**Hand-over note: university biology labs, consumables visit**

They need a 1.5 ml snap-cap microcentrifuge tube: single use, for mixing, freezing, warming and spinning small samples. It is a cheap product, bought by the bag, so every fraction of a gram and every handling step counts. Plan on 20 million a year.

**Fits their ware**
- Rotor holes are 11.0 mm, rack holes up to 11.6 mm, with 13.5 mm between neighbours across a rack.
- The tube hangs by a rim nominally 13 mm across and 1.2 mm thick.
- Rim to tip is 39 to 40.6 mm. Wells are conical over the lowest 18 mm.
- Pipette collars up to 8.8 mm must enter the mouth.

**Use**
- Holds 1.5 ml, with at least 0.1 ml of air left once shut.
- Level marks from 0.1 to 1.5 ml, true within 5 percent. The contents must be visible, and there must be room to write.
- Spins full at 20,000 x g for ten minutes in a 45 degree fixed-angle rotor, tip at about 85 mm radius, liquid up to 1.2 g/ml. The pellet must be within reach of a pipette.
- Stored shut at -80 °C, warmed shut to 60 °C, autoclaved open at 121 °C.
- Meets water, buffers, ethanol and dilute bleach. Nothing may leach into the sample.
- Some users draw samples through the shut cap with a syringe needle.

**Handling**
- Gloved, one-handed. Shutting should take no more than 40 N of thumb force, opening no more than 25 N.
- Caps must not get lost or swapped between samples. No leaks when inverted or spun.
- Empty mass no more than 1.2 g.

How it is made, and by whom, is open.

## Design

## What the ware fixes, and what the spin adds

The hole, rim, length and cone settle most of the outside. I take 39.6 mm from rim to tip, a 13.1 mm flange 1.2 mm thick, and a collar of 10.8 mm that grows to 10.85 mm under the flange. In an 11.0 mm hole that leaves at least 0.15 mm on the diameter, up to the small fillet under the flange.

Spinning is the hard load case. I size for 25,000 x g, a quarter over the brief. Below the collar hang 1.8 g of liquid and about 0.6 g of plastic. In a 45 degree rotor the pull along the tube is 0.0024 kg × 25,000 × 9.81 × cos 45° = 416 N. This uses the tip's field over the whole length, so it overstates the load by about a fifth.

The other cases are thumb forces, pressure under a warmed cap, and ice: 1.5 ml of water freezes to about 1.64 ml.

## Choices at the main forks

| Question | Option | Result |
|---|---|---|
| Keeping the cap | Separate cap on a tether | 40 million pieces and 20 million assemblies a year; loses |
| | **Cap, strap and tube in one piece** | No assembly, cannot be swapped |
| Wall, outside fixed | 1.0 mm | Only 1.44 ml under the plug, and about 1.2 g; loses |
| | 0.5 mm | Hanging stress rises to about 24 MPa, too near yield for a load held ten minutes; loses |
| | **0.7 mm** | 1.68 ml, about 1.0 g, 19 MPa |
| Seal | Plain tapered plug | Held by friction alone, which relaxes when warm; loses |
| | **Lip snapped under a ring** | Held by shape, pressed on one narrow band |
| Hinge | Whole strap 0.3 mm thin | Melt must cross 7.85 mm, 26 times the thickness; poor guidance; loses |
| | **Thick arms and a short web** | Melt crosses 1.5 mm, 5 times the thickness |

## A wall that holds both the volume and the spin

The barrel narrows from 10.65 mm to 10.3 mm at the shoulder, 18 mm above the tip. Below that the cone closes at about 18 degrees included. The wall is 0.7 mm, growing to 0.8 mm near the tip. The floor is 1.0 mm thick at its centre and dished, about 3.5 mm across inside, so a pellet gathers where a pipette reaches it.

Just under the collar the section is π/4 × (10.65² − 9.25²) = 21.9 mm², so 416 N gives 19 MPa. Polypropylene yields at about 35 MPa. Liquid pressure in an unbacked cone gives a similar figure, an estimated 19 MPa, still to be tested.

The level marks stand where the inside holds their volumes: pairs of ticks at 7.7, 17.6, 25.5 and 33.2 mm above the tip for 0.1, 0.5, 1.0 and 1.5 ml, with single lines for 0.25 and 1.25 ml. They are 0.05 mm proud with sloping flanks, so they slip out of the cavity. The writing patch on the back runs up into the collar's step and so makes no undercut.

## A seal that also holds the cap

The plug's lip is 9.3 mm across. It enters a flared mouth, is squeezed through a ring of 9.06 mm lying 2.9 mm below the rim, and springs out beneath it. The 0.24 mm squeeze is the snap.

Once shut, the back of the lip bears on the ring's underside, which slopes at 14 degrees. There the lip is 0.13 mm oversize on the diameter. With the lip 0.04 mm over or under size, 0.09 to 0.17 mm remains. The shank above the lip stays clear of the mouth, so the pressure falls on that one band. Any lift presses the lip harder against the slope.

The plug is hollow, with a wall of 0.7 mm at the root and 0.6 mm at the neck. It can flex inward, and it cools at the pace of the tube wall. The ring leaves 0.13 mm a side round an 8.8 mm pipette collar.

A 0.6 mm horseshoe ridge, open toward the tab, lands on the flange and sets the plug's depth at 3.7 mm. At the strap end this ridge passes outside the flange, so a pad there reaches inward to land on it.

## Opening with one thumb

The tab reaches 9.8 mm from the plug's axis, 3.2 mm past the flange. It is 1.55 mm thick near the plug and 1.1 mm at its end. With 25 N applied 1 mm from the end, bending at the thick section is 6 × 25 × 4.3 / (12.2 × 1.55²) = 22 MPa. At a flat 1.1 mm it would be 44 MPa, beyond yield.

Inside the plug the cap is thinned to 0.7 mm over a 5 mm spot for the needle.

## A hinge that must yield once

The web is 0.3 mm thick and 1.5 mm long, halfway between the tube's and the plug's axes, which lie 21.6 mm apart. Folding it through 180 degrees strains its skin by 0.15 × π / 1.5 = 31 percent. Polypropylene survives this because the first fold stretches and aligns it. The arms taper toward the web, so their thin ends bow and let the plug find the mouth.

## One moulding, and what the tool asks

| Region | Material | Process | Demand on the shape |
|---|---|---|---|
| Tube body | PP medical, clear | Injection moulding | Even wall; about 0.55 degree of draft in the bore, 0.6 on collar and flange |
| Cap and plug | Same shot | Same tool | Hollow on its own pin; lip undercut 0.3 in 9.0 mm, 3.3 percent |
| Strap | Same shot | Same tool | Moulded flat; melt crosses the web squarely |

Polystyrene softens below 121 °C and would crack at the hinge. Low-density polyethylene would hinge but softens in the autoclave. Polypropylene covers both and bears the listed liquids.

At 32 cavities and 10 s a shot, 20 million tubes take about 1,740 hours, so one tool is enough.

The undersides of flange and strap and the outer face of the cap share one plane, which is the parting plane. Plug and mouth point the same way, so no side cores are needed. The tool opens in three moves:
1. The pin leaves the hollow plug, so the lip can bend inward.
2. The cavity leaves, which frees the collar to stretch.
3. The tube is pushed off its core, and the ring springs over it.

The gate goes on the flange or the outside of the tip, away from seal and web.

## From press to bag

Nothing is bought in. Mould, remove the gate, gauge collar, bore and lip, leak-test samples, then count and bag with caps flat. Sterile packs are irradiated, which needs a grade stabilised for it.

## Check against the brief

| Target | Verdict |
|---|---|
| 1.5 ml plus 0.1 ml of air | Met: 1.68 ml under the plug's nose, so 0.18 ml, plus the hollow |
| Marks within 5 percent | Met as drawn, within about 1 percent; mouldings to be tested |
| Holes, rim, length, cone | Met: 10.85, 13.1 and 39.6 mm; cone over 18 mm |
| 13.5 mm between neighbours | Met only across the strap and with the tubes centred: the cap is 13.2 mm wide, and play in 11.6 mm holes lets neighbours touch |
| 8.8 mm pipette collars | Met: 9.06 mm clear |
| 20,000 x g | To be tested; about 19 MPa at 25,000 x g |
| Shutting, 40 N | Missed at high friction: estimated 24 to 47 N; to be tested. Before release the ring must be opened from the model's 9.06 mm until even an oversize lip passes it under 40 N; that costs some hold and seal pressure, so its size has to be found by trial together with the leak test |
| Opening, 25 N | To be tested: estimated 15 to 25 N, no margin at the top |
| Shut at 60 °C | To be tested: about 0.3 bar from heating lifts the cap with 2 N, against an estimated 35 N hold when cool |
| -80 °C storage, 121 °C open | To be tested; the material suits both |
| Leaks, needle, leaching | To be tested |
| Pellet within reach, gloved one-handed use | To be tested |
| Visible contents, writing room | Met: clear wall, frosted patch 14 mm high |
| Cap cannot be lost | Met: one piece |
| 1.2 g | Met: about 1.0 g |
| Cheap | Not costed; one piece, no assembly |

Near boiling the softened lip may let the cap pop, and scalding sample can hit a hand or face. Labs do heat shut tubes that far, so every bag is printed with a warning: heat shut tubes to 60 °C at most, and hotter only with a locking clip that fits this cap, left on until the tube has cooled. The clip is the lab's own ware and no part of this product; which clips fit this cap is still to be tried.

Weak spots I accept:
- The hinge must not be worked while frozen.
- The web takes a set, so a used cap rests about 30 degrees above flat, with no catch to hold it open.
- A shut tube needs up to 21 mm along its strap and tab, so in tight racks the tab is turned aside.
- In a swing-out rotor at 25,000 x g the full pull acts along the tube, and the wall comes close to yield.
- On a sharp-edged 11.0 mm hole the fillet under the flange touches first and holds the tube about 0.07 mm high.

design.py (build123d, millimetres) builds the pieces and their assembly, and ends with product, the parts list, where each made piece names the folder of its shop programs. Its other words: bodies: what moves as one, the first standing still; holds_by: the pair that keeps a setting, or hand, or load; stops: copies that meet at the end of a range; order: each copy with the way it comes from, and how far; show: about six seconds of the product at work; stands: false if it is held, hung or bolted down; tube: a soft hose that may be pinched shut; limbs: a latch, tab or flap that bends as part of its piece; yearly: how many are made in a year; spec: the ratings, loads, sizes and flows of such a product.

FILE: design.py
from math import pi, radians, tan

from build123d import *


# Body. Collar, length and cone are the standard "tube 1.5", for 11.0 holes; the flange is 0.1 over its nominal 13.
LENGTH = 39.6
FLANGE_D, FLANGE_T = 13.1, 1.2
COLLAR_D, COLLAR_H, COLLAR_STEP = 10.8, 3.5, 0.1
BARREL_D, SHOULDER_D, SHOULDER_R, CONE_H = 10.65, 10.3, 15, 18
TIP_D, TIP_H, TIP_R = 4.9, 1.1, 1.8
WALL, TIP_WALL, CORNER_R = 0.7, 0.8, 0.25
DRAFT = 0.6  # degrees, on collar, flange and strap
FLOOR, FLOOR_DISH, FLOOR_R = 1, 0.6, 1  # inside of the tip

# Mouth. The lip enters the throat freely, is eased in to the ring and snaps into the wider bore under it.
# There it seals on the ring's sloping underside, which draws the cap down onto the flange.
MOUTH_D, LEAD_IN, LEAD_IN_R, THROAT_D = 10.4, 1.1, 1.5, 9.3
RING_D, RING_AT, RING_R = 9.05, 2.9, 0.5  # depths run from the rim
BORE_D, BORE_AT = 9.25, 3.3

# Cap: an oval plate whose far end is the thumb tab. Its horseshoe ridge and the pad by the strap land on the flange.
CAP_L, CAP_W, CAP_T, CAP_DRAFT = 17, 13.2, 1.1, 0.05
CAP_OFFSET, TAB_R = 1.3, 0.3  # the oval's centre lies so far from the plug's axis
RIDGE_W, RIDGE_H, RIDGE_END, PAD_AT = 0.5, 0.6, 4.5, 6.2
TAB_ROOT_T, TAB_TIP_T, TAB_RUN_OUT = 1.55, 1.1, 1.5  # the tab is thickest at the plug, and runs out beside it
PLUG_H, ROOT_D, ROOT_R, NECK_D, NECK_AT = 4.3, 9.1, 0.3, 9, 3.3
LIP_D, LIP_AT, NOSE_D = 9.3, 3.9, 8.9  # the seal, 0.25 over the ring and 0.13 over its seat
HOLLOW_D, HOLLOW_NECK_D, HOLLOW_MOUTH_D = 7.7, 7.8, 8.3  # the hollow flares with the lip, which keeps the neck's wall
SPOT_D, SPOT_FLOOR_D = 5, 4.6
SPOT_DEPTH = 0.4  # thinned for a needle

# Strap: two long tapers that meet at a short web, halfway from tube to plug.
# As the cap shuts the web folds, and the thin ends of the arms bow and let the plug centre itself.
SPAN = 21.6  # from the tube's axis to the plug's
STRAP_W, WEB_L, WEB_T, WEB_R = 3.4, 1.5, 0.3, 2
SHUT = 180  # strap and cap lie flat, as moulded, since a slanted plug can't leave the mould
AJAR = 30  # the cap springs back to here once it has been shut

# Scale on the front, writing patch on the back; angles run from the middle of each.
# Both are etched into the mould, so they stand proud and are frosted.
# Each mark lies where the inside holds its volume.
TICKS_ML, LINES_ML = (0.1, 0.5, 1.0, 1.5), (0.25, 1.25)
MARK_W, MARK_H, LINE_ANGLE, TICK_ANGLE = 0.5, 0.05, 35, 63
PATCH_FROM, PATCH_ANGLE = 22, 37

SLOPE = tan(radians(DRAFT))
FLANGE_Z, COLLAR_Z = LENGTH - FLANGE_T, LENGTH - COLLAR_H
BARREL_Z, BORE_Z = COLLAR_Z - COLLAR_STEP, LENGTH - BORE_AT
CAP_Z = FLANGE_Z + CAP_T  # the cap's inner face
TAB, HEEL = CAP_L / 2 + CAP_OFFSET, CAP_L / 2 - CAP_OFFSET  # from the plug's axis to the cap's two ends
HINGE_X, HINGE_Z = -SPAN / 2, (LENGTH + CAP_Z + RIDGE_H) / 2


def taper_r(z, shoulder_d, other_z, other_d):
    return (shoulder_d + (other_d - shoulder_d) * (z - CONE_H) / (other_z - CONE_H)) / 2


def outer_r(z):
    return taper_r(z, SHOULDER_D, TIP_H, TIP_D) if z < CONE_H else taper_r(z, SHOULDER_D, BARREL_Z, BARREL_D)


def inner_r(z):
    end = (TIP_H, TIP_D - 2 * TIP_WALL) if z < CONE_H else (BORE_Z, BORE_D)
    return taper_r(z, SHOULDER_D - 2 * WALL, *end)


def level(ml, step=0.01):
    """The height to which so many millilitres fill the tube."""
    z, filled = FLOOR + FLOOR_DISH / 2, 0
    while filled < 1000 * ml:
        z, filled = z + step, filled + pi * inner_r(z) ** 2 * step
    return round(z, 1)


def corner(sketch, point):
    return sketch.vertices().sort_by_distance((*point, 0))[0]


def body():
    tip, floor = (TIP_D / 2, TIP_H), (inner_r(FLOOR + FLOOR_DISH), FLOOR + FLOOR_DISH)
    shoulder, inner_shoulder = (outer_r(CONE_H), CONE_H), (inner_r(CONE_H), CONE_H)
    neck, rim = (COLLAR_D / 2 + (FLANGE_Z - COLLAR_Z) * SLOPE, FLANGE_Z), (FLANGE_D / 2 - FLANGE_T * SLOPE, LENGTH)
    throat, ring, bore = (THROAT_D / 2, LENGTH - LEAD_IN), (RING_D / 2, LENGTH - RING_AT), (BORE_D / 2, BORE_Z)
    with BuildPart() as part:
        with BuildSketch(Plane.XZ) as wall:
            with BuildLine():
                TangentArc((0, 0), tip, tangent=(1, 0))
                Polyline(tip, shoulder, (BARREL_D / 2, BARREL_Z), (COLLAR_D / 2, COLLAR_Z), neck, (FLANGE_D / 2, FLANGE_Z),
                         rim, (MOUTH_D / 2, LENGTH), throat, ring, bore, inner_shoulder, floor)
                TangentArc((0, FLOOR), floor, tangent=(1, 0))
                Line((0, 0), (0, FLOOR))
            make_face()
            for point, radius in ((tip, TIP_R), (floor, FLOOR_R), (shoulder, SHOULDER_R), (inner_shoulder, SHOULDER_R),
                                  (neck, CORNER_R), (throat, LEAD_IN_R), (ring, RING_R), (bore, CORNER_R)):
                fillet(corner(wall, point), radius)
        revolve()

        # Writing patch: it runs out in the collar's step, so it has no undercut
        with BuildSketch(Plane.XZ.rotated((0, 0, 90 - PATCH_ANGLE))):
            ends = ((PATCH_FROM, MARK_H), (COLLAR_Z, MARK_H), (COLLAR_Z, -WALL / 2), (PATCH_FROM, -WALL / 2))
            Polygon(*[(outer_r(z) + out, z) for z, out in ends], align=None)
        revolve(revolution_arc=2 * PATCH_ANGLE)

        # Level lines and pairs of ticks, with sloping flanks that slip out of the cavity
        marks = [(ml, -LINE_ANGLE, 2 * LINE_ANGLE) for ml in LINES_ML]
        marks += [(ml, start, TICK_ANGLE - LINE_ANGLE) for ml in TICKS_ML for start in (-TICK_ANGLE, LINE_ANGLE)]
        for ml, start, arc in marks:
            z = level(ml)
            with BuildSketch(Plane.XZ.rotated((0, 0, start - 90))):
                add(Pos(MARK_H, 0) * wall.sketch_local)
                with Locations((outer_r(z) - WALL / 4, z)):
                    RegularPolygon(MARK_W / 2 + WALL / 4, 4, mode=Mode.INTERSECT)
            revolve(revolution_arc=arc)
    return part.part


def oval(z, inset):
    with BuildSketch(Plane.XY.offset(z)) as outline:
        with Locations((-CAP_OFFSET, 0)):
            Ellipse(CAP_L / 2 - inset, CAP_W / 2 - inset)
    return outline.sketch


def cap():
    """Plug upward, with the plate's inner face at z = 0 and the tab toward -x."""
    with BuildPart() as part:
        # Plate, ridge and tapered tab
        loft([oval(-CAP_T, 0), oval(RIDGE_H, CAP_DRAFT)], ruled=True)
        tab_root = (-RIDGE_END, TAB_ROOT_T - CAP_T)
        with BuildPart(mode=Mode.SUBTRACT) as recess:
            loft([oval(0, RIDGE_W + CAP_DRAFT), oval(RIDGE_H, RIDGE_W)], ruled=True)
            fillet(recess.edges().sort_by(Axis.Z)[0], CORNER_R)
            with BuildSketch(Plane.XZ):
                Polygon((-TAB_RUN_OUT, 0), tab_root, (-TAB, tab_root[1]), (-TAB, 0), align=None)
            extrude(amount=CAP_W, both=True, mode=Mode.SUBTRACT)
            Cylinder((ROOT_D + HOLLOW_D) / 4, PLUG_H, align=(Align.CENTER, Align.CENTER, Align.MIN))
        with BuildSketch(Plane.XZ):
            Polygon(tab_root, (-RIDGE_END, PLUG_H), (-TAB, PLUG_H), (-TAB, TAB_TIP_T - CAP_T), align=None)
        extrude(amount=CAP_W, both=True, mode=Mode.SUBTRACT)
        fillet(part.edges().filter_by_position(Axis.Z, -TAB_R, RIDGE_H).filter_by_position(Axis.X, -CAP_L, -HEEL), TAB_R)

        # Landing pad
        with BuildSketch():
            add(oval(0, RIDGE_W / 2))
            with Locations((PAD_AT, 0)):
                Rectangle(CAP_L, STRAP_W, align=(Align.MIN, Align.CENTER), mode=Mode.INTERSECT)
        extrude(amount=RIDGE_H, taper=DRAFT)

        # Hollow plug with its sealing lip
        root, neck, lip, nose = (ROOT_D / 2, 0), (NECK_D / 2, NECK_AT), (LIP_D / 2, LIP_AT), (NOSE_D / 2, PLUG_H)
        inner_foot, inner_root = (HOLLOW_D / 2 - CORNER_R, 0), (HOLLOW_D / 2, CORNER_R)
        with BuildSketch(Plane.XZ):
            with BuildLine():
                Polyline(inner_foot, root, neck)
                TangentArc(lip, neck, tangent=(0, -1))
                TangentArc(lip, nose, tangent=(0, 1))
                Polyline(nose, (HOLLOW_MOUTH_D / 2, PLUG_H), (HOLLOW_NECK_D / 2, NECK_AT), inner_root)
                TangentArc(inner_foot, inner_root, tangent=(1, 0))
            make_face()
        revolve()
        shank = part.faces().filter_by(GeomType.CONE).sort_by(SortBy.AREA)[-1]
        fillet([edge for edge in shank.edges() if edge.bounding_box().max.Z < RIDGE_H], ROOT_R)

        # Piercing spot
        Cone(SPOT_FLOOR_D / 2, SPOT_D / 2, SPOT_DEPTH, align=(Align.CENTER, Align.CENTER, Align.MAX), mode=Mode.SUBTRACT)
        fillet(part.edges(Select.LAST).filter_by(GeomType.CIRCLE).sort_by(Axis.Z)[0], CORNER_R)
    return part.part


def make_tube():
    in_flange, in_cap = -(FLANGE_D + COLLAR_D) / 4, PAD_AT - SPAN
    web = [(HINGE_X + side * WEB_L / 2, FLANGE_Z + WEB_T) for side in (1, -1)]
    with BuildPart() as tube:
        with BuildSketch(Plane.XZ) as strap:
            Polygon((in_flange, FLANGE_Z), (in_flange, LENGTH), (-FLANGE_D / 2, LENGTH), *web,
                    (HEEL - SPAN, CAP_Z), (in_cap, CAP_Z), (in_cap, FLANGE_Z), align=None)
            fillet([corner(strap, end) for end in web], WEB_R)
        extrude(amount=STRAP_W / 2, both=True)
        draft(tube.faces().filter_by(Axis.Y), Plane.XY.offset(FLANGE_Z), DRAFT)
        add([body(), Pos(-SPAN, 0, CAP_Z) * cap()])
    return tube.part


if __name__ == "__main__":
    assembly = Compound(children=[
        Location() * make_tube(),  # Tube-1
    ])

TOUCH = SHUT - 12  # the lip meets the lead-in
WEIGHT = 0.01  # newtons, empty
IN_RACK = {"mate": "tube 1.5 hole", "grip": "Tube-1", "at": [0, -FLANGE_D / 2, LENGTH - FLANGE_T / 2],
           "hold": "rotor or rack", "by": ["weight"], "source": "worked"}
ON_CAP = {"joint": "cap", "grip": "cap", "hold": "Tube-1", "by": [["cap", "Tube-1"]], "source": "worked"}

product = {
    "name": "1.5 ml snap-cap microcentrifuge tube",
    "yearly": 20_000_000,
    "pieces": {"Tube": {"folder": "tube", "material": "PP medical", "finish": "clear"}},
    "bodies": {"tube": ["Tube-1"]},
    "limbs": [{"name": "cap", "of": "Tube-1", "at": [HINGE_X, 0, HINGE_Z], "axis": [0, 1, 0], "range": [0, SHUT],
               "box": [[-2 * SPAN, -CAP_W, COLLAR_Z], [HINGE_X, CAP_W, LENGTH + 2 * PLUG_H]], "holds_by": ["cap", "Tube-1"]}],
    "stops": [{"joint": "cap", "at": SHUT, "between": ["cap", "Tube-1"]}],
    "order": [{"put": ["Tube-1"]}],
    "show": [{"move": {"cap": AJAR}, "seconds": 0.5}, {"move": {"cap": TOUCH}, "seconds": 1.5},
             {"move": {"cap": SHUT}, "seconds": 0.7}, {"move": {"cap": SHUT}, "seconds": 1},
             {"move": {"cap": AJAR}, "seconds": 1.5}, {"move": {"cap": AJAR}, "seconds": 0.8}],
    "stands": False,
    "spec": {
        "mates": [["Tube-1", "tube 1.5"]],
        "wetted": ["Tube-1"], "meets": ["water", "ethanol", "bleach", "autoclave"],
        "range_c": [-80, 121],  # autoclaved open, opened only when thawed; shut, it may pop near boiling
        # Full, in a 45 degree rotor with the tip at radius 84: 19 MPa round the cone, and 16 under the collar
        # if it hangs by the flange alone, about half of the yield
        "rcf": 25000,
        "grams": 1,
        "acts": [
            {"act": "snap cap close", **ON_CAP, "from": AJAR, "to": SHUT, "at": [-SPAN, 0, FLANGE_Z],
             "curve": [[AJAR, 0], [TOUCH, 0.4], [172, 20], [176, 35], [178, 24], [179.7, 5], [SHUT, 20]]},
            {"act": "tube into hole", **IN_RACK, "from": FLANGE_Z, "to": 0, "curve": [[FLANGE_Z, -WEIGHT], [0, -WEIGHT]]},
            {"act": "tube from hole", **IN_RACK, "from": 0, "to": FLANGE_Z, "curve": [[0, WEIGHT], [FLANGE_Z, WEIGHT]]},
            {"act": "snap cap open", **ON_CAP, "from": SHUT, "to": AJAR, "at": [1 - SPAN - TAB, 0, CAP_Z],
             "curve": [[SHUT, 14], [178.5, 20], [175, 11], [172, 9], [TOUCH, -0.2], [AJAR, 0]]},
        ],
    },
}
